**Kick-off: crop-spraying quadcopter, 10 litres**

Contract sprayers and growers with small, steep or wet fields need to treat crops where a tractor can't go. We will build them a spraying quadcopter that one operator can transport, fill and fly.

**The work**
- Carry 10 litres (10 kg) and spray 2 L/min over a swath of at least 3 m, from 1.5 to 2 m above the crop.
- Take standard flat-fan tips to ISO 8169, with a 15 mm flange.
- Fly for 10 minutes on one battery, starting with a full tank. Operators' chargers are for 44.4 V lithium packs.
- Take off below 30 kg.

**Size and ground**
- Ready to fly, with propellers turning, it stays within the 2.1 m square pad on the spray trailer.
- Packed for the road, no piece covers more than 2.1 x 0.8 m. One person packs it with at most one hand tool.
- Only the landing gear may come closer to the ground than 250 mm, because of stubble.
- It survives a touchdown with a full tank at 1 m/s down and 1 m/s sideways.

**Use**
- Rain, spray mist and farm chemicals, up to 40 °C. Electrics to IP54.
- Battery changes and refills need no tools.
- Anyone can cut all power by hand, without tools.

**Business**
- 100 machines a year.
- Works cost below €6,000 each, battery included. Tooling for the whole machine may cost €20,000, spread over about 300 machines.
- We are a small light-engineering shop with good machining. We can't make or cut carbon laminate, and two fitters do all the assembly.

Please report any target that you can't prove on paper as one to be tested.

## Design

**Ten litres inside a 2.1 m square**

The liquid weighs 10 kg, and I estimate the machine with its battery at 16.4 kg. That makes 26.4 kg at take-off, and I size the lift for 28. Gusts and pull-ups call for about twice the weight: 2 x 28 x 9.81 = 549 N, or 137 N from each rotor. I set the peak at 145 N.

The propellers are 31 inch, 790 mm, with a disc area of 4 x 0.49 = 1.96 m². The motors stand 980 mm apart in front, which leaves 190 mm between the tips. With 27 inch propellers the area falls to 1.48 m². Ideal hover power goes with one over the root of the area, so it rises by 15%, and ten minutes become about nine. Propellers of 950 mm would just fit the pad, but they need arms some 80 mm longer, with more bending at every root.

I allow 3.5 kW in hover, which is 79 A at 44.4 V. A 16 Ah pack lasts 12.2 minutes at that draw, so ten minutes use about five sixths of it. It weighs 4 kg.

Each motor drives its propeller directly, since a reducer would only add mass and wear. I estimate 2.35 N m at 2,830 rpm in hover, and 5 N m at 4,100 rpm at the peak. The motor gives 2.8 N m steadily and 5 for seconds. At 120 rpm/V the peak speed takes 34 V, and losses take about 8, so 2 V remain. A nearly empty pack will therefore not give full peak thrust. The shaft runs in two 6901 bearings. A clip under the lower one takes the 145 N of lift, against a static rating of about 1.5 kN, a quarter of which may act along the shaft.

**Arms that come off with their legs**

At the root's mouth, 460 mm from the motor, the thrust bends the arm with 145 x 0.46 = 67 N m. A bought carbon tube, 25 x 21, has a section modulus of 770 mm³ and sees 87 MPa. A touchdown that drifts along the arm governs: an estimated 115 N m gives 149 MPa, which is still little against the roughly 500 of a 0/90 carbon laminate.

Folding arms are the obvious way to pack. But a hinge between plates 40 mm apart with 0.05 mm of play lets the motor move by 0.05 x 460 / 40 = 0.6 mm, and the cables bend at every fold. I make the arms plug in. The tube slides into an aluminium socket, a sealed connector mates at its end, and one M6 bolt draws a slit collar shut. The leg hangs from the arm, so both leave together.

A touchdown with drift tries to turn the arm about its own axis, by an estimated 115 N m. A tube held by friction alone would be a gamble, so the leg's tee has two dogs that lie in a slot across the socket's mouth. I estimate that dogs and clamp together hold 185 N m. The tee is milled in one piece from 6061-T6 and bonded to both tubes. The legs lean 15° outward, for a wider stance.

With no carbon laminate, the frame is two laser-cut 6061 plates, 1.9 mm thick and 40 mm apart, with eight pairs of milled clamps and two trussed webs between them. The same metal in one 3.8 mm plate would fail: a strip as wide as a clamp, 50 mm, would see 67,000 / (50 x 3.8² / 6) = 557 MPa, twice the alloy's yield.

**Liquid below, current above**

A tank on top would be easy to fill, but its outlet and every leak would lie over the boards. I hang it under the frame, with the battery above. The filler neck rises through both plates behind the battery. The tank's floor falls to an outlet, and ribs drawn in from its sides slow the sloshing.

Nozzles could hang under the rotors, but each arm would then need a hose joint beside its power contacts. I use a fixed boom with three nozzles, the outer two 1,830 mm apart. They lie about 155 mm outside the nearest rotor disc. Three tips at 0.68 L/min give 2.04 L/min at 4 bar, and the bought diaphragm pump gives 3.5. Suction is by 12 mm hose, delivery by 8 mm, and 6 mm hoses run inside the boom.

At the peak each motor draws 63 A in its winding and 59 A from the pack, so the four draw about 237 A. A 200 A fuse carries that for seconds, on 10 mm² silicone leads. A 125 A fuse would open in a hard climb. Alone, the 200 A fuse would let a failed controller draw 200 A through cores that are meant for 59. Each motor's branch therefore has a 60 A fuse of its own, soldered to the distribution board. It passes the 59 A peak; a smaller one might open in a climb and bring the machine down. In a short circuit of 400 A the 4 mm² cores warm by about 50 °C a second, and the fuse opens well within that time. The distribution board and flight controller share a sealed box on the lower plate, whose two foam seals close round the leads. Each speed controller lies on its motor pod's aluminium cover, which cools it. Each arm carries two 4 mm² cores and a signal lead, with 20 mm of slack.

**What €20,000 of tooling allows**

That is €67 a machine. One steel injection mould for a shell 640 mm long could take all of it. The two shells are therefore vacuum formed in ASA with 2 mm walls, split near the arms' level so that notches close round the sockets. The tank is rotationally moulded in HDPE, with drafted ribs and grooves. Housings, lids and nozzle cones are sintered from PA12, which needs no tool and allows bosses, bayonets and curved skins. Metal parts are cut, turned or milled from stock. Stators, magnet rings, propellers, carbon tubes, pump and valves are bought, and so are the electronics except the distribution board.

**Building and reaching it**

The fitters build upward from the lower plate: clamps, webs, fuse and the box with its boards, then sockets, upper plate and box cover. Manifold, pump and tank follow; the tank is lifted in and its two bars slide into its side grooves. Arms are finished on the bench and plugged in. Then come the lower shell, the boom with its hoses, the battery's tray, the battery and the upper shell. Propellers go on last.

In the field, two quarter-turn latches free the battery lid and the pack lifts off its socket. A loop key behind the nose hatch carries the whole current. Its knob stands out through the shell, so the upper shell comes off only with the power cut.

**The memo's targets, one by one**

- 10 litres: calculated at about 10.3, a thin margin; to be tested by filling.
- 2 L/min: 2.04 by the tips' rating; to be tested.
- 3 m swath: a 110° fan alone spans 4.3 m from 1.5 m up, but downwash decides; to be tested.
- ISO 8169 tips: met, with a 15.6 mm pocket for the 15 mm flange.
- 10 minutes: about 10.2 on paper, with a sixth of the charge kept back; to be tested. 44.4 V: met.
- Below 30 kg: 26.4 estimated; to be weighed.
- 2.1 m square: met, 1,891 mm over the boom and 1,850 along the rotor discs.
- Packing: met. Body with boom is 1.89 x 0.66 m, an arm with leg and propeller about 0.93 x 0.64 m, and one hex key frees the arms. The body also needs a cradle, as its drain hangs lowest. That isn't in the model yet, and has to stay within 2.1 x 0.8 m.
- 250 mm ground clearance: met, 280 under the drain.
- Touchdown: to be tested by dropping.
- IP54, chemicals and 40 °C: to be tested.
- Battery and refill without tools: met, with wing knobs on the lid's latches and a screw cap turned by hand. Power cut by hand: missed, as the key serves only with the rotors at rest. The key is reached between the two front discs, 190 mm apart, so the pilot must stop the motors by radio first. Before release the machine needs a stop that anyone can reach by hand from outside the discs, and that cuts all power even at the 237 A peak. The model doesn't have it. Still to be worked out are a switch that breaks 237 A at a full pack's 50 V, its place in the main lead, and a handle beyond the discs that nothing can trip in flight.
- 100 a year: the processes suit it, but it isn't shown that two fitters can assemble two machines a week. Their hours per machine have to be worked out.
- €6,000 and €20,000: not costed. Before release, both sums must be added up from suppliers' prices and our own hours. Cut stock, sintering, forming and bought tubes serve both.

Some weak spots stay open. Four rotors can't stay up when one fails. The flight controller must therefore keep the machine inside a programmed border and height, and not start the motors until both are entered. The model doesn't show these settings yet. People must stay out of that area and of a strip around it, whose width has to be worked out from speed and height. Between 150 and 400 A the main fuse is no sure guard against a lasting overload, so the controllers' limits must do that work. The flight controller adds up the currents they report, and lands the machine when the total stays above 150 A for five seconds. A failed controller can't limit itself, and between 60 and 180 A its branch fuse may open too late to save the 4 mm² cores. How hot they get in the closed arm before it opens must be tested before release. How warm the board's copper runs at the peak is to be tested. The main leads clear the box cover's rim by only 0.4 mm, so the seal there needs a spray test.

design.py (build123d, millimetres) builds the pieces and their assembly, and ends with product, the parts list, where each made piece names the folder of its shop programs. Its other words: bodies: what moves as one, the first standing still; joins: how the copies of a body hold; joints: a tree, each at 0 in the pose drawn; after: joints that move first; holds_by: the pair that keeps a setting, or hand, or load; stops: copies that meet at the end of a range; cables: drawn only; order: each copy with the way it comes from, and how far; show: about six seconds of the product at work; comes_out: pulls right out; carries: the load of its use; yearly: how many are made in a year; spec: the ratings, loads, sizes and flows of such a product; drives: what moves each axis; tools: tool points with their payload; balances: it walks, flies, swims or balances. Part 1 of 4:

FILE: design.py
"""Crop-spraying quadcopter with a 10 litre tank. The nose points to -y; the body's pieces have their origin on the arms' level."""

import functools
import math

from build123d import *


PITCH = {3: 0.5, 4: 0.7, 5: 0.8, 6: 1}
CLEAR = {3: 3.4, 4: 4.5, 5: 5.5, 6: 6.6}
PRINT_PLAY = 0.3  # of a tube in a sintered bore

# Layout. Along an arm, x points outward from the motor's axis.
ARM_Z = 550
FRONT_X, REAR_X, MOTOR_Y = 490, 510, 530
ARM_AXES = [(-FRONT_X, -MOTOR_Y, 225), (FRONT_X, -MOTOR_Y, 315), (REAR_X, MOTOR_Y, 45), (-REAR_X, MOTOR_Y, 135)]
ARMS = [Pos(x, y) * Rot(0, 0, angle) for x, y, angle in ARM_AXES]
SPINS = [1, -1, 1, -1]  # 1 is anticlockwise from above

# Shells. The egg's outline, which each level scales, as (y, half width)
EGG = [(-312, 0), (-309, 32), (-301, 63), (-281, 93), (-245, 115), (-200, 128), (-145, 139), (-80, 150), (-10, 158), (60, 162), (125, 160), (185, 151),
       (238, 130), (281, 97), (309, 53), (320, 0)]
# Levels as (z, half width, nose, tail); the top four make the raised spine.
CANOPY_ROWS = [(0, 165, -315, 323), (30, 162, -312, 320), (56, 157, -299, 306), (78, 150, -277, 283), (96, 140, -252, 257), (110, 129, -227, 229),
               (120, 117, -206, 202), (125, 105, -190, 178), (128, 96, -178, 156), (135, 90, -163, 126), (141, 82, -147, 94), (143, 71, -132, 62)]
BELLY_ROWS = [(7, 161, -311, 319), (-74, 154, -309, 311)]  # the canopy laps over its rim
SHELL_WALL, BELLY_R = 2, 12
CANOPY_TOP, BELLY_RIM, BELLY_Z = CANOPY_ROWS[-1][0], BELLY_ROWS[0][0], BELLY_ROWS[-1][0]
ARM_NOTCH_D, ARM_SEAL_D, ARM_SEAL_L = 33.8, 35, 42  # the notches squeeze a sponge sleeve on each socket
WINDOW_W, WINDOW_LOW, WINDOW_HIGH = 36, -20, 36  # behind the hatch
SHELL_SCREW_Y, SHELL_SCREW_Z, SHELL_LEAN = (-60, 90), 28, 8  # the canopy leans in by that angle at its screws
DRAIN_D, DRAIN_DEPTH, DRAINS = 8, 14, [(-77, -279), (77, -279)]
SEAL_WASHER, SHOULDER_D, SHOULDER_L, SHOULDER_HOLE = 2, 5, 5, 6  # the screw's shoulder limits the squeeze of its two washers
SEAL_SEAT = (SHOULDER_L - SHELL_WALL) / 2

# Nose panel and hatch
NOSE_W, NOSE_Y, NOSE_FLAT, NOSE_SWEEP, NOSE_WALL = 114, -323, 33, 6, 2
NOSE_LOW, NOSE_BROW, NOSE_TOP, NOSE_BACK = -74, 87, 94, -226
NOSE_SCREWS = [(x, z) for z in (20, 58) for x in (-38, 38)]
HATCH_W, HATCH_H, HATCH_Z, HATCH_DEPTH, HATCH_R, HATCH_GAP = 50, 92, -4, 12, 8, 0.3
HINGE_X, HINGE_OFF, HINGE_PIN, HINGE_L, KNUCKLE_R, KNUCKLE_H, HATCH_OPEN = 28.5, 3.5, 3, 62, 3.2, 5, 141
CATCH = (-12, -40)  # magnets

# Mast, measured from the canopy's top
MAST_Y, MAST_FOOT_W, MAST_FOOT_L, MAST_FOOT_H = -108, 30, 46, 22
MAST_BASE_D, MAST_TOP_D, MAST_NECK, MAST_BORE = 26, 12, 138, 7
DISC_D, DISC_LOW, DISC_SPLIT, DISC_TOP = 50, 145, 151, 157
MAST_SCREWS, BACKER_D = (-16, 16), 70
FAIRING = [(0, 14), (-24, 11), (-60, 0), (-90, -14), (-116, -31)]  # its ridge as (y, z)

# Battery lid: it lies flush in the crown, behind the mast
LID_W, LID_L, LID_R, LID_GAP = 211, 150, 12, 0.5
LID_LEDGE, LID_LAP, LID_FRAME_T, LID_SEAT, LID_SEAL_T = 6, 8, 6, 2, 3
LID_RIB_Y, LID_RIB_L, LID_RIB_H, LID_PAD_L, LID_PAD_W = 21, 176, 8, 100, 20
LATCH_Y, LATCH_D, LATCH_PITCH, LATCH_NUT, CAM_DEPTH, CAM_REACH, CAM_T, CAM_SQUARE = 44, 28, 1.5, 4, 11, 31, 2, 6
GLUE_LINE = 0.1
BACKER_Z = CANOPY_TOP - SHELL_WALL - GLUE_LINE - LID_FRAME_T

PLATE_T, PLATE_GAP = 1.9, 40
PLATE_HALF = [(88, -210), (132.5, -142), (145, -60), (153, 30), (151, 141), (122, 180), (80, 220)]
PLATE_IN, PLATE_OUT = PLATE_GAP / 2, PLATE_GAP / 2 + PLATE_T
SIDE_WINDOW, NOSE_WINDOW = (108, 0, 34, 76), (0, -146, 84, 32)  # x, y, width, length
CLAMP_AT, CLAMP_W, CLAMP_T, CLAMP_GAP, CLAMP_BOLT = (537, 586), 50, 10, 1, 19.5
BRACKET_L, BRACKET_W, BRACKET_H, BRACKET_IN, BRACKET_PITCH, BRACKET_THREAD, SHELL_THREAD = 16, 25, 15, 11, 16, 8, 10
WEB_X, WEB_Y, WEB_L, WEB_T, WEB_PITCH, WEB_THREAD, WEB_BAR = 84, -4, 160, 6.35, 64, 9, 5
SHELL_POST, TANK_POST, TRAY_POST, POST_STUD = 50, 30, 15, 10

# Arm socket, measured inward from the motor: a slit collar clamps the arm, and a slot in its mouth takes the dogs of the leg's tee
SOCKET_FROM, SOCKET_L, SOCKET_D, COLLAR_D, COLLAR_L, COLLAR_CONE = 460, 134, 30, 38, 27, 4
SOCKET_BORE, SOCKET_DEPTH, SOCKET_WAY, SOCKET_FLAT = 25.1, 68, 23, 14
LOCK_AT, LOCK_OFF, LOCK_SPACER, LOCK_SEAT_D = 15, 16.5, 12, 11  # the bolt passes beside the tube, not under its middle
LUG_HALF, LUG_OUT, SLIT_W, SLIT_L = 11, 22.5, 3.175, 44
DOG_W, DOG_L, DOG_PLAY = 14, 8, 0.06
ARM_PLUG_L, PLUG_NOSE_D, PLUG_NOSE_L, RECEPTACLE_L, RECEPTACLE_RIM, END_PLAY = 22, 15, 14, 26, 2, 1.5

# Arm and leg: carbon tubes, bonded in a tee of one piece
ARM_D, ARM_WALL, ARM_FROM = 25, 2, 30
ARM_DEPTH = SOCKET_DEPTH - RECEPTACLE_RIM - END_PLAY
ARM_L = SOCKET_FROM + ARM_DEPTH - ARM_FROM
LEG_AT, LEG_LEAN, LEG_D, LEG_WALL, FOOT_WALL = 444, 15, 22, 1.5, 1.2
STUB_D, STUB_L, STUB_BOLT, BLEND_R = 26, 135, 86, 15.875 / 2
STUB_BORE, STUB_DEPTH, STUB_WAY, STUB_ROOF = 22.2, 70, 18, 19
HOSEL_D, HOSEL_END_D, HOSEL_TAPER, HOSEL_END = 30, 27, 32, 50  # the tee's sleeve stands proud of the arm
HOSEL_BORE, HOSEL_SHOULDER = ARM_D + 0.2, LEG_AT - SOCKET_FROM
FOOT_D, FOOT_L, TEE_W, TEE_RING, TEE_D, TEE_H, TEE_SEAT, TEE_BOLT = 32, 100, 24, 29, 27, 100, 40, 63
TEE_FLUTE_W, TEE_FLUTE_L, TEE_FLUTE_Z = 5, 30, 37
LEG_REACH = (ARM_Z - FOOT_D / 2) / math.cos(math.radians(LEG_LEAN))
LEG_L = round(LEG_REACH - TEE_SEAT - (STUB_L - STUB_DEPTH) - END_PLAY, 1)
SLEEVE_L, SLEEVE_BORE, SLEEVE_RIBS, SLEEVE_GROOVE = (FOOT_L - TEE_W) / 2, LEG_D - 0.4, 5, 0.8
LEG = Pos(-LEG_AT, 0) * Rot(0, -LEG_LEAN, 0)
FOOT = LEG * Pos(0, 0, -LEG_REACH)

# Motor pod: two halves that clamp the arm
POD_D, POD_TOP, POD_LOW, POD_SPLIT, POD_WALL, POD_ROUND, POD_CHAMFER = 102, 18, -19, 0.4, 2.2, 8, 2
NECK_W, NECK_END, POD_CORNER = 44, 57, 5
DECK_Z, POD_FLOOR, POD_FLOOR_R, DECK_HOLE = 14, -17, 3.048, 21
POD_SCREWS = [(-44, 17), (-44, -17), (27, 36), (27, -36)]
POD_BOSS, POD_SEAT, POD_CBORE, POD_PIN, POD_THREAD = 12, -4.4, 8, -51.5, 9
GASKET_BAND = 2.5  # the gasket's width in the neck
PHASE_X, PHASE_PCD, BUSH_D, BUSH_BORE = 36, 4.4, 10, 2.8
LOOP_HIGH, LOOP_LOW, PHASE_LOOPS = 3, -12, [((14, 32), (38, 26)), ((12, 16), (34, 33)), ((12, -16), (34, -33))]  # the upper and the lower corner of each phase lead's slack
ESC_X, ESC_L, ESC_W, ESC_H, ESC_OUT_W, ESC_SCREWS = 4, 54, 40, 9, 20, (-14, 22)
VENT_D, VENT_Z = 5, 8

# Motor: an 83 x 18 outrunner with 36 teeth and 40 magnets
BELL_D, BELL_LOW, BELL_TOP, BELL_CHAMFER, BELL_DECK, HUB_D, HUB_TOP = 94.5, 21, 65, 5, 2.5, 40, 73
STATOR_D, STATOR_H, STATOR_Z, STATOR_BORE, TEETH = 83, 18, 29, 30, 36
YOKE_D, MAGNET_T, MAGNETS, AIR_GAP, YOKE_LOW, YOKE_TOP = 92, 2.5, 40, 0.5, 27, 49
CARRIER_Z, FLANGE_D, FLANGE_T, CARRIER_STEP, CARRIER_TOP, MOTOR_PCD = 17, 54, 6, 35, 57, 44
SHAFT_D, BEARING_D, BEARING_W, RACE_D, BALL_D, UPPER_BEARING = 12, 24, 6, 15.8, 3.2, 51  # bearings 6901
SHAFT_END, CLIP_D, CLIP_T, SHIM_T, SHAFT_HEAD, SHAFT_HEAD_T, PILOT_D, PILOT_TOP = 12.5, 9, 1.1, 1, 16, 2, 10, 80
LOWER_BEARING = CARRIER_Z + 0.1  # it stays clear of the flange's face
PRESS, BOND = 0.04, 0.04  # interference of a press fit, and play of a bonded seat
SLIP, WAVE_T = 0.02, 1  # the shaft's play in its bearings, and the room of the washer that preloads them
STATOR_PIN, STATOR_PIN_AT, STATOR_PIN_L = 3, (0, 22), 16  # it clocks the leads over their bush
PROP_PCD, PROP_HUB_T, PROP_PLATE_T, PROP_THREAD = 31, 9, 1.9, 6.5
PROP_ROOT_L, PROP_ROOT_W = 78, 30
# Blade stations as (radius, chord, pitch angle, thickness, sweep, camber in per cent): 10 inches of pitch.
BLADE = [(12, 27, 0, 7, 0, 0), (26, 27, 0, 7, 0, 0), (40, 28, 1, 7, 0, 0), (58, 36, 9, 6.5, -1, 1), (84, 52, 16, 6.5, -3, 3), (115, 65, 17, 6, -4, 4), (170, 70, 13, 5, -4, 4),
         (235, 66, 9.5, 4, -4, 4), (300, 57, 7.5, 3.2, -3, 4), (350, 46, 6.5, 2.5, -2, 4), (383, 30, 6, 1.8, -2, 4), (395, 11, 6, 1, -3, 4)]
BLADE_RISE = 5  # at the tip

# Tank: it hangs on two bars that lie in grooves of its sides, and its floor falls from all round to the outlet
TANK_WALL, TANK_R, TANK_TOP, TANK_FRONT, TANK_REAR, TANK_W = 2.5, 10, -27, -152, 190, 252
TANK_NOSE_W, TANK_SHOULDER = 212, -76
FLOOR_FRONT, FLOOR_FALL, SUMP_Y = -140, 14.5, 90  # falls in degrees
SUMP_L, SUMP_LEFT, REAR_FALL, LEFT_FALL = 38, -20, 6, 3
SUMP_Z = FLOOR_FRONT - (SUMP_Y - TANK_FRONT) * math.tan(math.radians(FLOOR_FALL))
FLOOR_LEFT, FLOOR_RIGHT, LEFT_LEAN, RIGHT_RISE, LEFT_SPREAD = -86, 18, 22, 19, 9
BAFFLES, BAFFLE_DEPTH, BAFFLE_R, BAFFLE_DRAFT = (-35, 80), 46, 12, 15  # upright ribs drawn in from both sides
GROOVE_X, GROOVE_H, GROOVE_R, GROOVE_DRAFT = 101, 18, 3, (2, 10)  # drafts of roof and floor
BAR_W, BAR_T, BAR_X, BAR_FROM, BAR_TO = 12, 8, 111, -43, 150
BAR_TOP = -PLATE_OUT - TANK_POST
PAD_L, PAD_W = 130, 24
PORT_HOLE, PORT_D, PORT_T, PORT_THREAD = 25, 32, 8, 20
OUTLET_Y, FLOAT_X, FLOAT_Z, ELBOW_AT, COCK_AT, SPOUT_END = SUMP_Y + SUMP_L / 2, -30, -168, 19, 43, 58
FILLER_Y, FILLER_D, FILLER_BORE, FILLER_FLANGE, FILLER_HOLE, FILLER_PITCH = 140, 60, 52, 68, 57, 4
CAP_D, CAP_LOW, CAP_TOP, CAP_DECK, CAP_RIBS, CAP_FLUTE, CAP_BAND = 80, 142, 161, 3, 24, 6.35, 4
CAP_VENT, CAP_SEAL = 1.5, 1.6
FILLER_WAY, NECK_SEAL_D, NECK_SEAL_Z, NECK_SEAL_L = 66, 68, 117, 22  # the canopy squeezes a sponge sleeve on the neck
FILLER_TOP = CAP_TOP - CAP_DECK - CAP_SEAL - 1

# Pump bay and manifold
SHEET_T, SHEET_R, SHEET_CORNER, WINDOW_R, CLINCH_HOLE = 2.28, 2.5, 3, 0.5, 5.4
BULKHEAD_W, BULKHEAD_Y, BULKHEAD_LOW, BULKHEAD_FLANGE = 100, 225.2, -44, 196
FOAM_T = 7
BULKHEAD_SCREWS = [(-40, 207), (40, 207)]
PUMP_Z, PUMP_Y, PUMP_SCREWS = -14, 255, [(x, z) for x in (-32, 8) for z in (6, -34)]
MANIFOLD_L, MANIFOLD_W, MANIFOLD_H, MANIFOLD_SCREW, OUTLET_PITCH = 56, 28, 22, 9, 13
INLET_L, METER_L, HOSE_SLOT_L, HOSE_SLOT_W = 14, 40, 60, 28  # fingers reach the fittings through the slot

# Boom and nozzles
BOOM_Y, BOOM_Z, BOOM_D, BOOM_WALL, BOOM_FROM, NOZZLE_X = -180, -90, 22, 1, 26, 915
HOLDER_D, HOLDER_HALF, STEM_D, STEM_LOW, STEM_FLANGE, EAR_X, EAR_Z, EAR_W = 28, 140, 42, -82, 58, 133, 17, 14
EAR_POCKET, EAR_SLIT = 2.4, 3  # the pocket holds the nut
BOOM_PIN_X, BOOM_PIN_Y = 48, 20  # a screw from behind clocks each tube and keeps it in
BOOM_POSTS = [(x, BOOM_Y + y) for x in (-80, 80) for y in (-19, 19)]
TAIL_POSTS = [(-70, 212), (70, 212)]
TIP_W, TIP_TOP, TIP_UNDER, TIP_LOW, TIP_OUT, TIP_IN, TIP_WALL, TIP_FLOOR = 48, 23, -24, -66, 31, -112, 2, 3
TIP_SADDLE, TIP_SPIGOT, TIP_PEG = -77, 10, -86
TIP_SCREWS = [(-100, 15), (-100, -16), (13, -6), (-29, -44)]
BOOM_L = NOZZLE_X + TIP_SADDLE - BOOM_FROM
NUT_D, NUT_L, NUT_FLUTES, NUT_SCREW = 50, 54, 10, 26
INSERT_D, INSERT_L, INSERT_TOP = 5, 6, 24
VALVE_FLANGE, VALVE_FLATS, VALVE_THREAD, VALVE_PITCH, VALVE_NUT = 31, 26, 24, 1.5, 5
BAYONET_D, BAYONET_LUG_D, BAYONET_Z, BAYONET_H, BAYONET_HALF = 18, 22, -13, 4, 17  # each lug spans twice that angle
CONE_RIM, CONE_D, CONE_END, CONE_H = 58, 52, 19, 35
CONE_GAP, CONE_RECESS, CONE_SEAT, DETENT = 0.5, 37, 27, 0.35
SPRAY_FLANGE, SPRAY_FLANGE_T, SPRAY_D, SPRAY_FLATS, SPRAY_L = 15, 2.5, 12, 10, 9  # flat fan tip to ISO 8169
SPRAY_SEAL, SPRAY_SEAL_FITTED, SPRAY_SEAL_BORE = 3, 2.5, 11  # a narrow ring, which a hand on the cone can squeeze
VALVE_END = SPRAY_FLANGE_T + SPRAY_SEAL_FITTED - CONE_SEAT

# Battery, boards and plugs
BATTERY_W, BATTERY_L, BATTERY_H, BATTERY_Y, MAT_T = 191, 130, 78, -1, 3
HANDLE_L, HANDLE_W, HANDLE_H, DOCK_Y, DOCK_H, DOCK_IN = 110, 20, 16, -44, 12, 10
POLE_D, POLE_L, POLE_X = 8, 8, 7  # the dock's two contact pins
GUIDE_PLAY, GUIDE_WALL, GUIDE_H, GUIDE_FLARE, GUIDE_RETURN, GUIDE_FOOT = 0.5, 2.5, 40, 3, 20, 3
TRAY_W, TRAY_POSTS = 224, [(x, BATTERY_Y + y) for x in (-106, 106) for y in (-50, 50)]
TRAY_Z = PLATE_OUT + TRAY_POST
BOARD_HALF, BOARD_T, BOARD_Z = [(22, -90), (56, -56), (56, 56), (32, 80)], 1.6, 8 - PLATE_OUT
BOARD_HOLES = [(x, y) for x in (-49, 49) for y in (-48, 42)]
BRANCH_FUSES = [(x, y) for x in (-35, 35) for y in (-45, 38)]  # one beside each motor socket
PLUG_AT, TERMINALS = (654, 654, 668, 668), [(10, -81), (-10, -81)]
PLUG_ROW, PLUG_PITCH, PLUG_PIN = 2, 7.2, 2.7  # the pins of an XT60PW socket
TERMINAL_W, TERMINAL_H, LUG_T, LUG_D, LUG_L = 13, 9, 1.5, 7, 20
TERMINAL_HOLE, TERMINAL_PINS = 1.6, [(2.54 * i, 2.54 * j) for i in range(-2, 3) for j in range(-2, 3)]
FUSE_X, FUSE_Y, FUSE_W, FUSE_L, FUSE_H, FUSE_PITCH = 10, -146, 22, 56, 26, 28
MAIN_LEAD_D = 6.8  # 10 mm2 silicone cable
SIGNAL_SOCKETS = [(-49, -33), (49, -33), (49, 27), (-49, 27)]
PUMP_SOCKET, MODULE_SOCKET, BUS_SOCKET = (-12, 72), (38, -8), (0, 62)
DAMPERS = [(x, y) for x in (-17, 17) for y in (-28, 28)]
SERVICE_W, SERVICE_Y, SERVICE_TOP, SERVICE_FROM = 56, -280, 44, -193
SERVICE_SCREWS, KEY_Z, LAMP_Z = [(-18, -201), (18, -201)], 20, -6
MAIN_W, MAIN_H, MAIN_EARS, DISC_SPRING = 28, 14, 19.5, 1.2  # main plugs, and the conical washer on each lug
BOX_X, BOX_FRONT, BOX_REAR, BOX_R, BOX_WALL, BOX_RIM, BOX_TOP = 76, -112, 102, (25, 14), 2, 6, 23  # corner radii in front and behind
BOX_SEAM, BOX_GAP, BOX_BOSS, BOX_SCREWS = -1, 10, 9, [(x, y) for x in (-65, 65) for y in (-62, 44)]
BREATHER_Y, BREATHER_HOLE, BREATHER_D, BREATHER_T = 30, 10, 19, 0.3  # it lies in the battery's shelter
RADAR_Y, RADAR_W, RADAR_L = -250, 56, 44


class Round(BasePartObject):
    """A cylinder of diameter d along z, from low to high."""

    def __init__(self, d, low, high, mode=Mode.ADD):
        super().__init__(Solid.make_cylinder(d / 2, high - low, Plane.XY.offset(low)), mode=mode)


class Slab(BasePartObject):
    """A box between two values on each axis."""

    def __init__(self, x, y, z, mode=Mode.ADD):
        super().__init__(Solid.make_box(abs(x[1] - x[0]), abs(y[1] - y[0]), abs(z[1] - z[0]), Plane((min(x), min(y), min(z)))), mode=mode)


class TappedHole(BasePartObject):
    """A blind thread down from z = 0, with its pilot hole and the drill's point."""

    def __init__(self, d, depth):
        pilot, floor = (d - PITCH[d]) / 2, -depth - 3 * PITCH[d]
        side = [(0, 0), (d / 2, 0), (d / 2, -depth), (pilot, -depth), (pilot, floor), (0, floor - 0.6 * pilot)]
        super().__init__(Solid.revolve(Face(Wire.make_polygon([(r, 0, z) for r, z in side])), 360, Axis.Z), mode=Mode.SUBTRACT)


def outline(points, plane=Plane.XZ, radius=0):
    with BuildSketch(plane) as sketch:
        Polygon(*points, align=None)
        if radius:
            fillet(sketch.vertices(), radius)
    return sketch.sketch


def both_sides(half):
    return half + [(-x, y) for x, y in reversed(half)]


def around(d, count, start=0):
    return [(d / 2 * math.cos(a), d / 2 * math.sin(a)) for a in (math.radians(start + 360 * k / count) for k in range(count))]


def facing(at, way):
    return Location(Plane(at, z_dir=way))


def flat(place):
    return place.position.X, place.position.Y


X, Y, Z = Vector(1, 0, 0), Vector(0, 1, 0), Vector(0, 0, 1)
DOWN = Rot(180, 0, 0)


# ---------------------------------------------------------------- body

def egg(z, half, nose, tail):
    full, front, rear = max(w for _, w in EGG), EGG[0][0], EGG[-1][0]
    side = [Vector(w * half / full, nose + (y - front) * (tail - nose) / (rear - front), z) for y, w in EGG]
    return side + [Vector(-p.X, p.Y, z) for p in side[-2:0:-1]]


def egg_wire(points):
    steps = [0]
    for a, b in zip(seam := egg(*CANOPY_ROWS[0]), seam[1:] + seam[:1]):
        steps.append(steps[-1] + (b - a).length / 100)
    return Wire([Edge.make_spline(points, periodic=True, parameters=steps)])


def egg_levels(rows, inset):
    """The outline at each level, moved square to the skin by inset; the first and the last stay level."""
    grid, levels = [egg(*row) for row in rows], []
    way = 1 if rows[-1][0] > rows[0][0] else -1
    for k, ring in enumerate(grid):
        below, above, moved = grid[max(k - 1, 0)], grid[min(k + 1, len(grid) - 1)], []
        for i, p in enumerate(ring):
            along = (ring[(i + 1) % len(ring)] - p).normalized() + (p - ring[i - 1]).normalized()
            q = p - along.cross(above[i] - below[i]).normalized() * inset * way
            moved.append(Vector(q.X, q.Y, p.Z if k == 0 else p.Z - inset * way if k == len(grid) - 1 else q.Z))
        levels.append(egg_wire(moved))
    return levels


def eased(rows):
    """Twice the rows, with their corners cut: a loft through few rows ripples."""
    cuts = [tuple(u + (v - u) * t for u, v in zip(a, b)) for a, b in zip(rows, rows[1:]) for t in (0.25, 0.75)]
    return [rows[0], *cuts, rows[-1]]


@functools.cache
def canopy_body(inset=0):
    return Solid.make_loft(egg_levels(eased(CANOPY_ROWS), inset))


@functools.cache
def belly_body(inset=0):
    with BuildPart() as body:
        add(Solid.make_loft(egg_levels(BELLY_ROWS, inset), ruled=True))
        fillet(body.edges().sort_by(Axis.Z)[0], BELLY_R - inset)
    return body.solid()


@functools.cache
def on_canopy(start, way):
    """The place where a line from inside leaves the canopy, with z square to the skin."""
    point, normal = max(canopy_body().find_intersection_points(Axis(start, way)), key=lambda hit: hit[0].dot(Vector(way)))
    return Plane(point, x_dir=Z.cross(normal), z_dir=normal)


def shell_screws():
    return [on_canopy((0, y, SHELL_SCREW_Z), (side, 0, 0)) for side in (-1, 1) for y in SHELL_SCREW_Y]


def nose_screws():
    return [on_canopy((x, 0, z), (0, -1, 0)) for x, z in NOSE_SCREWS]


BRACKET_FACE = Rot(0, 90 - SHELL_LEAN, 0)  # its z runs out along the canopy's screw


def brackets():
    """Each shell bracket's place: x points at the canopy, from the middle of the face that carries the washer."""
    return [Location(Plane(p.origin, x_dir=Vector(p.z_dir.X, p.z_dir.Y, 0), z_dir=Z)) * Pos((BRACKET_FACE * Pos(0, 0, -SHELL_WALL - SEAL_SEAT)).position) for p in shell_screws()]


def arm_notches(mouth):
    """Round notches whose straight sides run out to the level mouth."""
    with BuildPart() as notches:
        with Locations(*[arm * Rot(0, -90, 0) for arm in ARMS]):
            Round(ARM_NOTCH_D, SOCKET_FROM, CLAMP_AT[0] + CLAMP_T)
            Slab((0, mouth), (-ARM_NOTCH_D / 2, ARM_NOTCH_D / 2), (SOCKET_FROM, CLAMP_AT[0] + CLAMP_T))
    return notches.part


def lid_outline(grow=0):
    with BuildSketch() as sketch:
        with Locations((0, BATTERY_Y)):
            RectangleRounded(LID_W + 2 * grow, LID_L + 2 * grow, LID_R + grow)
    return sketch.sketch


def lid_prism(grow=0):
    with BuildPart() as prism:
        extrude(Plane.XY.offset(CANOPY_TOP + 5) * lid_outline(grow), amount=-55)
    return prism.part


def make_canopy():
    with BuildPart() as canopy:
        add(canopy_body())
        add(canopy_body(SHELL_WALL), mode=Mode.SUBTRACT)
        add(arm_notches(-1), mode=Mode.SUBTRACT)
        Slab((-WINDOW_W / 2, WINDOW_W / 2), (NOSE_Y, SERVICE_Y), (-1, WINDOW_HIGH), Mode.SUBTRACT)
        with Locations((0, FILLER_Y)):
            Round(FILLER_WAY, 100, CANOPY_TOP + 1, Mode.SUBTRACT)
        add(lid_prism(), mode=Mode.SUBTRACT)
        with Locations((0, MAST_Y)):
            Round(MAST_BORE, 130, CANOPY_TOP + 1, Mode.SUBTRACT)
        with Locations(*[(0, MAST_Y + y) for y in MAST_SCREWS]):
            Round(CLEAR[3], 130, CANOPY_TOP + 1, Mode.SUBTRACT)
        with Locations(*[p.location for p in nose_screws()]):
            Round(CLEAR[3], -5, 2, Mode.SUBTRACT)
        with Locations(*[b * BRACKET_FACE for b in brackets()]):
            Round(SHOULDER_HOLE, -1, 7, Mode.SUBTRACT)
    return canopy.part


def belly_openings():
    """The floor's openings: for the tank with its fittings, the boom's hoses and the radar."""
    nose, wide = TANK_NOSE_W / 2 + 2, TANK_W / 2 + 2
    front, rear = TANK_FRONT - 2, TANK_REAR + 2
    with BuildSketch() as openings:
        Polygon((nose, front), (wide, TANK_SHOULDER), (wide, rear), (24, rear), (24, rear + 76), (FLOAT_X - 22, rear + 76),
                (FLOAT_X - 22, rear), (-wide, rear), (-wide, TANK_SHOULDER), (-nose, front), align=None)
        fillet(openings.vertices(), 10)
        with Locations((0, BOOM_Y)):
            RectangleRounded(HOSE_SLOT_L, HOSE_SLOT_W, 8)
        with Locations((0, RADAR_Y)):
            RectangleRounded(RADAR_W - 12, RADAR_L - 12, 7)
    return openings.sketch


def make_belly():
    with BuildPart() as belly:
        add(belly_body())
        add(belly_body(SHELL_WALL), mode=Mode.SUBTRACT)
        add(arm_notches(BELLY_RIM + 1), mode=Mode.SUBTRACT)
        Slab((-WINDOW_W / 2, WINDOW_W / 2), (NOSE_Y, SERVICE_Y), (WINDOW_LOW, BELLY_RIM + 1), Mode.SUBTRACT)
        extrude(Plane.XY.offset(BELLY_Z - 1) * belly_openings(), amount=10, dir=Z, mode=Mode.SUBTRACT)
        with Locations(*BOOM_POSTS, *TAIL_POSTS):
            Round(CLEAR[4], BELLY_Z - 1, BELLY_Z + 5, Mode.SUBTRACT)
        with Locations(*DRAINS):
            Round(DRAIN_D, BELLY_Z - 1, BELLY_Z + DRAIN_DEPTH - 2, Mode.SUBTRACT)
    return belly.part


def nose_body(inset):
    half, front = NOSE_W / 2 - inset, NOSE_Y + inset
    with BuildPart() as body:
        with BuildSketch(Plane.XY.offset(NOSE_LOW + inset)):
            with BuildLine():
                face = Line((-NOSE_FLAT, front), (NOSE_FLAT, front))
                right = TangentArc(face @ 1, (half, front + NOSE_SWEEP), tangent=(1, 0))
                left = TangentArc(face @ 0, (-half, front + NOSE_SWEEP), tangent=(-1, 0))
                Polyline(right @ 1, (half, NOSE_BACK), (-half, NOSE_BACK), left @ 1)
            corners = make_face().vertices().filter_by(lambda v: abs(v.X) > half - 0.1 and v.Y < NOSE_BACK - 1)
            fillet(corners, 7 - inset)
        extrude(amount=NOSE_TOP - NOSE_LOW, dir=Z)
        split(bisect_by=Plane((0, NOSE_Y, NOSE_BROW - inset), z_dir=(0, NOSE_BROW - NOSE_TOP, NOSE_BACK - NOSE_Y)), keep=Keep.BOTTOM)
        for rim, radius in ((-1, 6), (0, 3.5)):
            fillet(body.faces().sort_by(Axis.Z)[rim].edges().filter_by(lambda e: e.center().Y < NOSE_BACK - 1), radius - inset)
    return body.part


HINGE = Pos(HINGE_X, NOSE_Y - HINGE_OFF, HATCH_Z)


def make_nose_panel():
    """It goes up and down with the canopy, so below the seam it stays outside the seam's outline."""
    with BuildPart() as panel:
        add(nose_body(0))
        add(nose_body(NOSE_WALL), mode=Mode.SUBTRACT)
        with BuildPart(mode=Mode.PRIVATE) as bosses:
            with Locations(*[p.location for p in nose_screws()]):
                Round(8, -3, 50)
            add(nose_body(NOSE_WALL / 2), mode=Mode.INTERSECT)
        add(bosses.part)
        with Locations(facing((CATCH[0], NOSE_Y, CATCH[1]), Y)):
            Round(10, 1, 4.5)
            Round(6 + PRINT_PLAY, 0, 3, Mode.SUBTRACT)
        with Locations(*[HINGE * Pos(0, 0, side * (HINGE_L - KNUCKLE_H) / 2) for side in (-1, 1)]):
            Round(2 * KNUCKLE_R, -KNUCKLE_H / 2, KNUCKLE_H / 2)
            Slab((-KNUCKLE_R, KNUCKLE_R), (0, HINGE_OFF + 1), (-KNUCKLE_H / 2, KNUCKLE_H / 2))
            Round(HINGE_PIN + PRINT_PLAY, -KNUCKLE_H, KNUCKLE_H, Mode.SUBTRACT)
        add(canopy_body(-0.1), mode=Mode.SUBTRACT)
        extrude(Face(egg_levels(CANOPY_ROWS, -0.4)[0]).moved(Pos(0, 0, 1)), amount=100, dir=-Z, mode=Mode.SUBTRACT)
        with Locations(*[p.location for p in nose_screws()]):
            Round(2.4, -1, 8, Mode.SUBTRACT)
        with BuildSketch(Plane.XZ.offset(-NOSE_Y + 1)):
            with Locations((0, (WINDOW_LOW + WINDOW_HIGH) / 2)):
                RectangleRounded(WINDOW_W, WINDOW_HIGH - WINDOW_LOW, 4)
        extrude(amount=-NOSE_WALL - 2, mode=Mode.SUBTRACT)
    return panel.part


def make_hatch():
    """Wide open, its whole hinge side lies against the panel."""
    back = Plane.XZ.offset(-NOSE_Y + HATCH_GAP).shift_origin((0, NOSE_Y - HATCH_GAP, HATCH_Z))
    knuckle = HINGE_L / 2 - KNUCKLE_H - HATCH_GAP
    with BuildPart() as hatch:
        with BuildSketch(back):
            RectangleRounded(HATCH_W, HATCH_H, HATCH_R)
        extrude(amount=HATCH_DEPTH)
        fillet(hatch.faces().sort_by(Axis.Y)[0].edges(), 2.5)
        with BuildSketch(back):
            RectangleRounded(HATCH_W - 4, HATCH_H - 4, HATCH_R - 2)
        extrude(amount=HATCH_DEPTH - 2.2, mode=Mode.SUBTRACT)
        with Locations(facing((CATCH[0], NOSE_Y - HATCH_GAP, CATCH[1]), -Y)):
            Round(10, 0, HATCH_DEPTH - 1.5)
            Round(6 + PRINT_PLAY, 0, 2.7, Mode.SUBTRACT)
        with Locations(*[HINGE * Pos(0, 0, side * (knuckle - KNUCKLE_H / 2)) for side in (-1, 1)]):
            Round(2 * KNUCKLE_R, -KNUCKLE_H / 2, KNUCKLE_H / 2)
            Slab((-5, 0), (-KNUCKLE_R, KNUCKLE_R - 0.2), (-KNUCKLE_H / 2, KNUCKLE_H / 2))
        with Locations(HINGE):
            Round(HINGE_PIN + PRINT_PLAY, -HINGE_L / 2, HINGE_L / 2, Mode.SUBTRACT)
        with Locations((0, NOSE_Y - HATCH_GAP - HATCH_DEPTH, HATCH_Z - 2)):
            Box(HATCH_W, 1, 0.8, mode=Mode.SUBTRACT)
    return hatch.part


MAST = Pos(0, MAST_Y, CANOPY_TOP)


def make_mast():
    rim, nose = DISC_D / 2, FAIRING[-1][0]
    with BuildPart() as mast:
        with BuildSketch(Plane.YZ):
            with BuildLine():
                ridge = Spline(*FAIRING)
                Polyline(ridge @ 1, (nose, -60), (0, -60), ridge @ 0)
            make_face()
        extrude(amount=MAST_FOOT_W, both=True)
        plan = both_sides([(9, nose), (MAST_FOOT_W / 2 - 1, 0)])
        extrude(outline(plan, Plane.XY), amount=70, both=True, mode=Mode.INTERSECT)
        add(MAST.inverse() * canopy_body(-0.1), mode=Mode.SUBTRACT)
        with BuildPart() as foot:
            with BuildSketch():
                RectangleRounded(MAST_FOOT_W, MAST_FOOT_L, 11)
            extrude(amount=MAST_FOOT_H)
            fillet(foot.edges().group_by(Axis.Z)[-1], 1.5)
        revolve(outline([(0, MAST_FOOT_H), (MAST_BASE_D / 2, MAST_FOOT_H), (MAST_TOP_D / 2, MAST_NECK), (MAST_TOP_D / 2 + 3, DISC_LOW - 2), (rim - 4, DISC_LOW + 1),
                         (rim, DISC_LOW + 4), (rim, DISC_SPLIT), (0, DISC_SPLIT)]), Axis.Z)
        revolve(outline([(0, -1), (MAST_BORE / 2, -1), (MAST_BORE / 2, 8), (MAST_BASE_D / 2 - 2.2, MAST_FOOT_H), (MAST_BORE / 2, MAST_NECK), (MAST_BORE / 2, DISC_LOW + 2.5),
                         (rim - 3.5, DISC_LOW + 2.5), (rim - 3.5, DISC_SPLIT), (0, DISC_SPLIT)]), Axis.Z, mode=Mode.SUBTRACT)
        with Locations(*[(0, y) for y in MAST_SCREWS]):
            Round(2.4, -1, 9, Mode.SUBTRACT)
    return mast.part


def under_skin(depth):
    """The room under the canopy's skin, lowered by depth."""
    return Pos(0, 0, -depth) * canopy_body(SHELL_WALL + GLUE_LINE)


def make_lid_frame():
    """It is bonded under the crown: a ledge for the lid's seal, a ramped keeper for each latch, and a pad that spreads a knock on the mast."""
    keeper = CANOPY_TOP - CAM_DEPTH
    with BuildPart() as frame:
        with BuildSketch(Plane.XY.offset(CANOPY_TOP + 5)):
            add(lid_outline(LID_LAP))
            with Locations((0, MAST_Y)):
                Circle(BACKER_D / 2)
            add(lid_outline(-LID_LEDGE), mode=Mode.SUBTRACT)
        extrude(amount=-55)
        add(under_skin(0), mode=Mode.INTERSECT)
        add(under_skin(LID_FRAME_T), mode=Mode.SUBTRACT)
        with BuildPart(mode=Mode.SUBTRACT):
            add(lid_prism())
            add(under_skin(LID_SEAT), mode=Mode.SUBTRACT)
        for side in (-1, 1):
            middle = BATTERY_Y + side * (LID_L / 2 - 1.5)
            extrude(outline([(-22, keeper + 4), (-7, keeper), (7, keeper), (22, keeper + 4)], Plane.XZ.offset(-middle)), amount=4, both=True)
        with Locations((0, MAST_Y)):
            Round(MAST_BORE, BACKER_Z - 1, CANOPY_TOP, Mode.SUBTRACT)
        with Locations(*[(0, MAST_Y + y) for y in MAST_SCREWS]):
            Round(CLEAR[3], BACKER_Z - 1, CANOPY_TOP, Mode.SUBTRACT)
    return frame.part


LATCHES = [Pos(0, BATTERY_Y + side * LATCH_Y, CANOPY_TOP) * Rot(0, 0, 90 * side) for side in (-1, 1)]  # x points at the keeper


def make_battery_lid():
    with BuildPart() as lid:
        add(lid_prism(-LID_GAP))
        add(canopy_body(), mode=Mode.INTERSECT)
        with BuildPart(mode=Mode.SUBTRACT):
            add(canopy_body(SHELL_WALL))
            with BuildPart(mode=Mode.SUBTRACT):
                with Locations(*[(0, BATTERY_Y + side * LID_RIB_Y) for side in (-1, 1)]):
                    Slab((-LID_RIB_L / 2, LID_RIB_L / 2), (-1, 1), (100, CANOPY_TOP))
                add(under_skin(LID_RIB_H), mode=Mode.SUBTRACT)
        with Locations(*LATCHES):
            Round(LATCH_D + PRINT_PLAY, -5, 1, Mode.SUBTRACT)
    return lid.part


def make_lid_seal():
    with BuildPart() as seal:
        add(lid_prism(-LID_GAP - 0.3))
        add(lid_prism(0.2 - LID_LEDGE), mode=Mode.SUBTRACT)
        add(under_skin(LID_SEAT - LID_SEAL_T), mode=Mode.INTERSECT)
        add(under_skin(LID_SEAT), mode=Mode.SUBTRACT)
    return seal.part


def make_lid_pad():
    """It bears on the battery's handle, and keeps the pack down on its socket."""
    with BuildPart() as pad:
        with BuildSketch():
            RectangleRounded(LID_PAD_L, LID_PAD_W, 4)
        extrude(amount=FOAM_T)
    return pad.part


def make_antenna_cover():
    rim = DISC_D / 2
    with BuildPart() as cover:
        Round(DISC_D, DISC_SPLIT, DISC_TOP)
        fillet(cover.edges().sort_by(Axis.Z)[-1], 4.5)
        Round(2 * rim - 7.3, DISC_SPLIT - 2, DISC_SPLIT)
        Round(2 * rim - 10, DISC_SPLIT - 2, DISC_TOP - 1.5, Mode.SUBTRACT)
    return cover.part


# ---------------------------------------------------------------- frame

CLAMPS = [arm * Pos(-at, 0) for arm in ARMS for at in CLAMP_AT]
CLAMP_HOLES = [flat(clamp * Pos(0, side * CLAMP_BOLT)) for clamp in CLAMPS for side in (-1, 1)]
TANK_POSTS = [(side * BAR_X, y) for side in (-1, 1) for y in BAFFLES]
MANIFOLD_SCREWS = [(side * (MANIFOLD_L / 2 - 8), BOOM_Y - side * MANIFOLD_SCREW) for side in (-1, 1)]
WEB_SCREWS = [(side * WEB_X, WEB_Y + k * WEB_PITCH) for side in (-1, 1) for k in (-1, 0, 1)]
FUSE_SCREWS = [(FUSE_X, FUSE_Y + side * FUSE_PITCH / 2) for side in (-1, 1)]
MAIN_SCREWS = [(side * MAIN_EARS, DOCK_Y) for side in (-1, 1)]


def bracket_holes():
    return [flat(b * Pos(-BRACKET_IN, side * BRACKET_PITCH / 2)) for b in brackets() for side in (-1, 1)]


def plate_outline():
    with BuildSketch() as sketch:
        Polygon(*both_sides(PLATE_HALF), align=None)
        fillet(sketch.vertices(), 12)
        with Locations((0, FILLER_Y)):
            Circle(FILLER_D / 2 + 1, mode=Mode.SUBTRACT)
        with Locations(*CLAMP_HOLES):
            Circle(CLEAR[4] / 2, mode=Mode.SUBTRACT)
        with Locations(*WEB_SCREWS):
            Circle(CLEAR[3] / 2, mode=Mode.SUBTRACT)
    return sketch.sketch


def make_lower_plate():
    """It has no windows, and is the floor of the board's box."""
    with BuildPart() as plate:
        with BuildSketch():
            add(plate_outline())
            with Locations(*BOOM_POSTS, *TAIL_POSTS, *TANK_POSTS):
                Circle(CLEAR[4] / 2, mode=Mode.SUBTRACT)
            with Locations(*SERVICE_SCREWS, *MANIFOLD_SCREWS):
                Circle(CLINCH_HOLE / 2, mode=Mode.SUBTRACT)
            with Locations(*FUSE_SCREWS):
                Circle(CLEAR[3] / 2, mode=Mode.SUBTRACT)
            with Locations(*BOARD_HOLES):
                Circle(2.1, mode=Mode.SUBTRACT)
        extrude(amount=PLATE_T)
    return plate.part


def box_outline(inset=0):
    with BuildSketch() as sketch:
        Polygon(*both_sides([(BOX_X - inset, BOX_FRONT + inset), (BOX_X - inset, BOX_REAR - inset)]), align=None)
        for end, radius in zip((0, -1), BOX_R):
            fillet(sketch.vertices().group_by(Axis.Y)[end], radius - inset)
    return sketch.sketch


def make_upper_plate():
    with BuildPart() as plate:
        with BuildSketch():
            add(plate_outline())
            add(box_outline(-1), mode=Mode.SUBTRACT)
            for x, y, width, length in (SIDE_WINDOW, (-SIDE_WINDOW[0], *SIDE_WINDOW[1:]), NOSE_WINDOW):
                with Locations((x, y)):
                    RectangleRounded(width, length, 12, mode=Mode.SUBTRACT)
            with Locations(*TRAY_POSTS, *BOOM_POSTS):
                Circle(CLEAR[4] / 2, mode=Mode.SUBTRACT)
            with Locations(*BULKHEAD_SCREWS):
                Circle(CLINCH_HOLE / 2, mode=Mode.SUBTRACT)
            with Locations(*bracket_holes()):
                Circle(CLEAR[3] / 2, mode=Mode.SUBTRACT)
        extrude(amount=PLATE_T)
    return plate.part


def web_outline():
    """A truss with a post at each pair of screws."""
    near, far, high = WEB_BAR, WEB_PITCH - WEB_BAR, PLATE_IN - WEB_BAR
    with BuildSketch() as sketch:
        RectangleRounded(WEB_L, PLATE_GAP, 2)
        for side in (-1, 1):
            for corners in ([(near, -high), (far - WEB_BAR, -high), (near, high - WEB_BAR / 2)], [(far, high), (near + WEB_BAR, high), (far, WEB_BAR / 2 - high)]):
                add(outline([(side * x, y) for x, y in corners[::side]], Plane.XY, 2.5), mode=Mode.SUBTRACT)
    return sketch.sketch


def make_frame_web():
    """With the two plates, the webs close the frame against twisting."""
    with BuildPart() as web:
        extrude(web_outline(), amount=WEB_T)
        with Locations(*[facing((k * WEB_PITCH, side * PLATE_IN, WEB_T / 2), Y * side) for k in (-1, 0, 1) for side in (-1, 1)]):
            TappedHole(3, WEB_THREAD)
    return web.part


def clamp_half(hole):
    """The saddle's flat keys the socket against turning and sliding."""
    with BuildPart() as clamp:
        with BuildSketch(Plane.YZ):
            with Locations((0, CLAMP_GAP / 2)):
                Rectangle(CLAMP_W, PLATE_IN - CLAMP_GAP / 2, align=(Align.CENTER, Align.MIN))
            with BuildSketch(mode=Mode.SUBTRACT) as saddle:
                Circle(SOCKET_D / 2)
                Rectangle(CLAMP_W, 2 * SOCKET_FLAT, mode=Mode.INTERSECT)
                fillet(saddle.vertices().filter_by(lambda v: abs(v.Y) > 1), 3.5)
        extrude(amount=CLAMP_T / 2, both=True)
        with Locations((0, -CLAMP_BOLT), (0, CLAMP_BOLT)):
            Round(hole, 0, PLATE_IN, Mode.SUBTRACT)
    return clamp.part


def make_lower_clamp():
    return clamp_half(4)


def make_upper_clamp():
    return clamp_half(CLEAR[4])


BRACKET_LOW = PLATE_OUT - SHELL_SCREW_Z + (SHELL_WALL + SEAL_SEAT) * math.sin(math.radians(SHELL_LEAN))


def make_shell_bracket():
    with BuildPart() as bracket:
        Slab((-BRACKET_L, BRACKET_L), (-BRACKET_W / 2, BRACKET_W / 2), (BRACKET_LOW, BRACKET_LOW + BRACKET_H))
        split(bisect_by=Plane(BRACKET_FACE), keep=Keep.BOTTOM)
        with Locations(*[Pos(-BRACKET_IN, side * BRACKET_PITCH / 2, BRACKET_LOW) * DOWN for side in (-1, 1)]):
            TappedHole(3, BRACKET_THREAD)
        with Locations(BRACKET_FACE):
            TappedHole(4, SHELL_THREAD)
    return bracket.part


SOCKET = Pos(-SOCKET_FROM, 0) * Rot(0, -90, 0)  # its z runs inward from the mouth, its x points up
COLLAR_FLAT = COLLAR_L - COLLAR_CONE
SOCKET_OUTSIDE = [(COLLAR_D / 2, COLLAR_FLAT), (SOCKET_D / 2, COLLAR_L), (SOCKET_D / 2, SOCKET_L - 0.5), (SOCKET_D / 2 - 0.5, SOCKET_L)]
SOCKET_INSIDE = [(SOCKET_BORE / 2 + 0.5, 0), (SOCKET_BORE / 2, 0.5), (SOCKET_BORE / 2, SOCKET_DEPTH), (SOCKET_WAY / 2, SOCKET_DEPTH), (SOCKET_WAY / 2, SOCKET_L)]


def collar_outline():
    with BuildSketch() as sketch:
        Circle(COLLAR_D / 2)
        Rectangle(2 * LUG_HALF, LUG_OUT, align=(Align.CENTER, Align.MIN))
        fillet(sketch.vertices().filter_by(lambda v: 1 < v.Y < LUG_OUT - 1), 5)
        fillet(sketch.vertices().group_by(Axis.Y)[-1], 3)
    return sketch.sketch


def make_arm_socket():
    """The lock bolt draws the slit shut beside the tube, so nothing crosses the cables' way."""
    with BuildPart() as socket:
        extrude(collar_outline(), amount=COLLAR_FLAT)
        chamfer(socket.edges().group_by(Axis.Z)[0], 1)
        revolve(outline([(0, COLLAR_FLAT), *SOCKET_OUTSIDE, (0, SOCKET_L)]), Axis.Z)
        revolve(outline([(0, 0), *SOCKET_INSIDE, (0, SOCKET_L)]), Axis.Z, mode=Mode.SUBTRACT)
        with Locations(*[(side * (SOCKET_FLAT + 2), 0, at - SOCKET_FROM) for at in CLAMP_AT for side in (-1, 1)]):
            Box(4, SOCKET_D, CLAMP_T + 0.2, mode=Mode.SUBTRACT)
        Box(COLLAR_D + 2, DOG_W + DOG_PLAY, 2 * DOG_L + 1, mode=Mode.SUBTRACT)
        with BuildSketch(Plane.XZ):
            SlotOverall(2 * SLIT_L, SLIT_W, rotation=90)
        extrude(amount=-LUG_OUT, mode=Mode.SUBTRACT)
        with Locations(facing((0, LOCK_OFF, LOCK_AT), X)):
            Round(6, 0, COLLAR_D, Mode.SUBTRACT)
            Round(CLEAR[6], -COLLAR_D, 0, Mode.SUBTRACT)
            Round(LOCK_SEAT_D, -COLLAR_D, -LUG_HALF, Mode.SUBTRACT)
    return socket.part


def make_mirrored_arm_socket():
    with BuildPart() as socket:
        add(mirror(make_arm_socket(), Plane.XZ, mode=Mode.PRIVATE))
    return socket.part


# ---------------------------------------------------------------- arm and leg

def tube(d, wall, length, holes=()):
    """Along z from 0; holes are (z, direction, diameter, through both walls)."""
    with BuildPart() as piece:
        with BuildSketch():
            Circle(d / 2)
            Circle(d / 2 - wall, mode=Mode.SUBTRACT)
        extrude(amount=length)
        for z, way, hole, through in holes:
            with Locations(facing((0, 0, z), way)):
                Round(hole, -d * through, d, Mode.SUBTRACT)
    return piece.part


ARM_HOLES = [(-POD_PIN - ARM_FROM, X, 4.1, False)]
LEG_HOLES = [(TEE_BOLT - TEE_SEAT, Y, 4.2, True), (LEG_REACH - TEE_SEAT - STUB_BOLT, Y, CLEAR[4], True)]

BOOM_HOLES = [(NOZZLE_X + TIP_PEG - BOOM_FROM, Y, 4.2, False), (BOOM_PIN_X - BOOM_FROM, Y, 4.2, True)]


def make_arm_tube():
    return tube(ARM_D, ARM_WALL, ARM_L, ARM_HOLES)


def make_leg_tube():
    return tube(LEG_D, LEG_WALL, LEG_L, LEG_HOLES)


def make_foot_tube():
    return tube(LEG_D, FOOT_WALL, FOOT_L)


def make_boom_tube():
    return tube(BOOM_D, BOOM_WALL, BOOM_L, BOOM_HOLES)


STUB = Rot(0, -LEG_LEAN, 0)
HOSEL_SIDE = [(HOSEL_SHOULDER - DOG_L, HOSEL_D / 2), (HOSEL_TAPER, HOSEL_D / 2), (HOSEL_END, HOSEL_END_D / 2)]


@functools.cache
def leg_tee():
    with BuildPart() as tee:
        revolve(outline([(HOSEL_SIDE[0][0], 0), *HOSEL_SIDE, (HOSEL_END, 0)]), Axis.X)
        with Locations(STUB * Rot(0, 0, 180)):
            Round(STUB_D, -STUB_L, 0)
        fillet(tee.edges(Select.NEW), BLEND_R)
    return tee.part


def make_leg_socket():
    """A tee of one piece. The arm runs through it unbroken, and its two dogs lead the leg's twist into the arm socket."""
    inner = HOSEL_SIDE[0][0]
    with BuildPart() as tee:
        add(leg_tee())
        with Locations(Rot(0, 90, 0)):
            Round(HOSEL_BORE, inner, HOSEL_END, Mode.SUBTRACT)
        for side in (-1, 1):
            Slab((inner, HOSEL_SHOULDER), (side * DOG_W / 2, side * HOSEL_D), (-HOSEL_D, HOSEL_D), Mode.SUBTRACT)
        with Locations(STUB):
            Round(STUB_WAY, -STUB_L, -STUB_ROOF, Mode.SUBTRACT)
            Round(STUB_BORE, -STUB_L, STUB_DEPTH - STUB_L, Mode.SUBTRACT)
        with Locations(STUB * Pos(0, 0, -STUB_L)):
            Cone(STUB_BORE / 2 + 0.5, STUB_BORE / 2, 0.5, align=(Align.CENTER, Align.CENTER, Align.MIN), mode=Mode.SUBTRACT)
        with Locations(STUB * facing((0, 0, -STUB_BOLT), Y)):
            Round(CLEAR[4], -STUB_D, STUB_D, Mode.SUBTRACT)
    return tee.part


def make_foot_tee():
    bore = (LEG_D + PRINT_PLAY) / 2
    side = [(TEE_W / 2 - 0.5, 0), (TEE_W / 2 - 0.5, TEE_SEAT - 10), (TEE_D / 2, TEE_SEAT - 2), (TEE_D / 2, TEE_H - 1), (TEE_D / 2 - 1, TEE_H)]
    with BuildPart() as tee:
        revolve(outline([(0, 0), *side, (0, TEE_H)]), Axis.Z)
        Cylinder(TEE_RING / 2, TEE_W, rotation=(90, 0, 0))
        revolve(outline([(0, 0), (7, 0), (7, TEE_SEAT), (bore, TEE_SEAT), (bore, TEE_H - 0.6), (bore + 0.6, TEE_H), (0, TEE_H)]), Axis.Z, mode=Mode.SUBTRACT)
        Cylinder(bore, TEE_W, rotation=(90, 0, 0), mode=Mode.SUBTRACT)
        with Locations(facing((0, 0, TEE_BOLT), Y)):
            Round(4.3, -TEE_RING, TEE_RING, Mode.SUBTRACT)
        with BuildPart(mode=Mode.SUBTRACT):
            with BuildSketch(Plane.XZ):
                with Locations((0, TEE_FLUTE_Z)):
                    SlotOverall(TEE_FLUTE_L, TEE_FLUTE_W, rotation=90)
            extrude(amount=TEE_D, both=True)
            revolve(outline([(0, 0), *[(r - 0.8, z) for r, z in side[:4]], (0, side[3][1])]), Axis.Z, mode=Mode.SUBTRACT)
    return tee.part


def make_foot_sleeve():
    with BuildPart() as sleeve:
        Round(FOOT_D, 0, SLEEVE_L)
        fillet(sleeve.edges().filter_by(GeomType.CIRCLE), 2)
        with Locations(*[(0, 0, SLEEVE_L * k / SLEEVE_RIBS) for k in range(1, SLEEVE_RIBS)]):
            Torus(FOOT_D / 2 + 0.4, SLEEVE_GROOVE + 0.4, mode=Mode.SUBTRACT)
        Round(SLEEVE_BORE, 0, SLEEVE_L, Mode.SUBTRACT)
    return sleeve.part


# ---------------------------------------------------------------- pod and motor

@functools.cache
def pod_outline():
    with BuildSketch() as sketch:
        Circle(POD_D / 2)
        Rectangle(NECK_END, NECK_W, align=(Align.MAX, Align.CENTER))
        fillet(sketch.vertices().filter_by(lambda v: -NECK_END + 1 < v.X < 0), 10)
    return sketch.sketch


@functools.cache
def pod_room():
    with BuildSketch() as sketch:
        Circle(POD_D / 2 - POD_WALL - 0.5)
        with Locations((-ARM_FROM - 1, 0)):
            Rectangle(NECK_END, POD_D, align=(Align.MAX, Align.CENTER), mode=Mode.SUBTRACT)
        with Locations(*POD_SCREWS[2:]):
            Circle(POD_BOSS / 2, mode=Mode.SUBTRACT)
        fillet(sketch.vertices().filter_by(lambda v: v.X < POD_D / 2 - 5), POD_CORNER)
    return sketch.sketch


def pod_edges(part, z):
    return part.edges().filter_by(lambda e: abs(e.center().Z - z) < 0.01 and e.bounding_box().size.Z < 0.01 and e.center().X > 0.1 - NECK_END)


VENT = facing((0, POD_D / 2, VENT_Z), Y)


def make_pod_top():
    with BuildPart() as pod:
        extrude(Plane.XY.offset(POD_SPLIT) * pod_outline(), amount=POD_TOP - POD_SPLIT)
        chamfer(pod_edges(pod, POD_TOP), POD_CHAMFER)
        extrude(pod_room(), amount=DECK_Z, mode=Mode.SUBTRACT)
        with Locations(Rot(0, -90, 0)):
            Round(ARM_D, ARM_FROM - 5, NECK_END, Mode.SUBTRACT)
        Round(FLANGE_D + 0.1, CARRIER_Z, POD_TOP, Mode.SUBTRACT)
        Round(DECK_HOLE, 0, POD_TOP, Mode.SUBTRACT)
        with Locations(*around(MOTOR_PCD, 4, 45)):
            Round(CLEAR[4], 0, POD_TOP, Mode.SUBTRACT)
        with Locations((PHASE_X, 0)):
            Round(BUSH_D, 0, POD_TOP, Mode.SUBTRACT)
        with Locations((POD_PIN, 0)):
            Round(4, 0, POD_TOP, Mode.SUBTRACT)
        with Locations(*[Pos(x, y, POD_SPLIT) * DOWN for x, y in POD_SCREWS]):
            TappedHole(4, POD_THREAD)
        with Locations(VENT):
            Round(VENT_D, -5, 1, Mode.SUBTRACT)
    return pod.part


def make_pod_cover():
    with BuildPart() as cover:
        extrude(Plane.XY.offset(POD_LOW) * pod_outline(), amount=-POD_SPLIT - POD_LOW)
        fillet(pod_edges(cover, POD_LOW), POD_ROUND)
        with BuildPart(mode=Mode.SUBTRACT) as room:
            extrude(Plane.XY.offset(POD_FLOOR) * pod_room(), amount=-POD_FLOOR)
            fillet(room.edges().group_by(Axis.Z)[0], POD_FLOOR_R)
        with Locations(Rot(0, -90, 0)):
            Round(ARM_D, ARM_FROM - 5, NECK_END, Mode.SUBTRACT)
        with Locations(*POD_SCREWS):
            Round(CLEAR[4], POD_LOW, 0, Mode.SUBTRACT)
            Round(POD_CBORE, POD_LOW, POD_SEAT, Mode.SUBTRACT)
        with Locations(*[(x, 0) for x in ESC_SCREWS]):
            Round(CLEAR[3], POD_LOW, 0, Mode.SUBTRACT)
    return cover.part


def make_pod_gasket():
    """It is narrow in the neck, so that the screws' force goes to the arm. The arm limits its squeeze there, and a washer on each outer screw does so at the far side."""
    edge = -ARM_FROM - 1 - GASKET_BAND
    with BuildPart() as gasket:
        with BuildSketch() as face:
            add(pod_outline())
            split(bisect_by=Plane.YZ.offset(edge), keep=Keep.TOP)
            Rectangle(NECK_END, ARM_D + 2 * GASKET_BAND, align=(Align.MAX, Align.CENTER))
            with Locations(*POD_SCREWS[:2]):
                Circle(CLEAR[4] / 2 + GASKET_BAND)
            fillet(face.vertices().filter_by(lambda v: 1 - NECK_END < v.X < edge + 1 and abs(abs(v.Y) - ARM_D / 2 - GASKET_BAND) < 0.01), 1)
            add(pod_room(), mode=Mode.SUBTRACT)
            Rectangle(NECK_END, ARM_D, align=(Align.MAX, Align.CENTER), mode=Mode.SUBTRACT)
            with Locations(*POD_SCREWS[:2]):
                Circle(CLEAR[4] / 2, mode=Mode.SUBTRACT)
            with Locations(*POD_SCREWS[2:]):
                Circle(4.6, mode=Mode.SUBTRACT)
        extrude(amount=1)
    return gasket.part


CARRIER_OUTSIDE = [(FLANGE_D / 2 - 0.4, CARRIER_Z), (FLANGE_D / 2, CARRIER_Z + 0.4), (FLANGE_D / 2, CARRIER_Z + FLANGE_T), (CARRIER_STEP / 2, CARRIER_Z + FLANGE_T),
                   (CARRIER_STEP / 2, STATOR_Z), ((STATOR_BORE - BOND) / 2, STATOR_Z), ((STATOR_BORE - BOND) / 2, STATOR_Z + STATOR_H), (STATOR_BORE / 2 - 0.5, STATOR_Z + STATOR_H + 2),
                   (STATOR_BORE / 2 - 0.5, CARRIER_TOP - 0.5), (STATOR_BORE / 2 - 1, CARRIER_TOP)]
SEAT_R = (BEARING_D - 0.02) / 2  # N7, as the aluminium grows away from the rings when the motor is warm
CARRIER_INSIDE = [(SEAT_R + 0.4, CARRIER_Z), (SEAT_R, CARRIER_Z + 0.4), (SEAT_R, LOWER_BEARING + BEARING_W), (DECK_HOLE / 2, LOWER_BEARING + BEARING_W),
                  (DECK_HOLE / 2, UPPER_BEARING), (SEAT_R, UPPER_BEARING), (SEAT_R, CARRIER_TOP - 0.4), (SEAT_R + 0.4, CARRIER_TOP)]


def make_stator_carrier():
    """A bearing is pressed in from each end by its outer ring; the lower shoulder takes the lift, and the upper one the rotor's weight."""
    with BuildPart() as carrier:
        revolve(outline(CARRIER_OUTSIDE + CARRIER_INSIDE[::-1]), Axis.Z)
        with Locations(*around(MOTOR_PCD, 4, 45)):
            Round(4, CARRIER_Z, CARRIER_Z + FLANGE_T, Mode.SUBTRACT)
        with Locations(STATOR_PIN_AT):
            Round(STATOR_PIN - 0.02, CARRIER_Z, CARRIER_Z + FLANGE_T, Mode.SUBTRACT)
    return carrier.part


PROP_SCREWS = around(PROP_PCD, 4, 20)
BELL_NOSE, BELL_BOSS = UPPER_BEARING + BEARING_W + WAVE_T, 15.5
BELL_OUTSIDE = [(BELL_D / 2, BELL_LOW), (BELL_D / 2, BELL_TOP - BELL_CHAMFER), (BELL_D / 2 - BELL_CHAMFER, BELL_TOP), (HUB_D / 2, BELL_TOP), (HUB_D / 2, HUB_TOP - 0.5), (HUB_D / 2 - 0.5, HUB_TOP)]
BELL_INSIDE = [(YOKE_D / 2 + 0.5, BELL_LOW), (YOKE_D / 2 + 0.025, BELL_LOW + 0.5), (YOKE_D / 2 + 0.025, YOKE_TOP), (YOKE_D / 2 - 0.8, YOKE_TOP), (YOKE_D / 2 - 0.8, BELL_TOP - BELL_CHAMFER - 1),
               (YOKE_D / 2 - 4.3, BELL_TOP - BELL_DECK)]
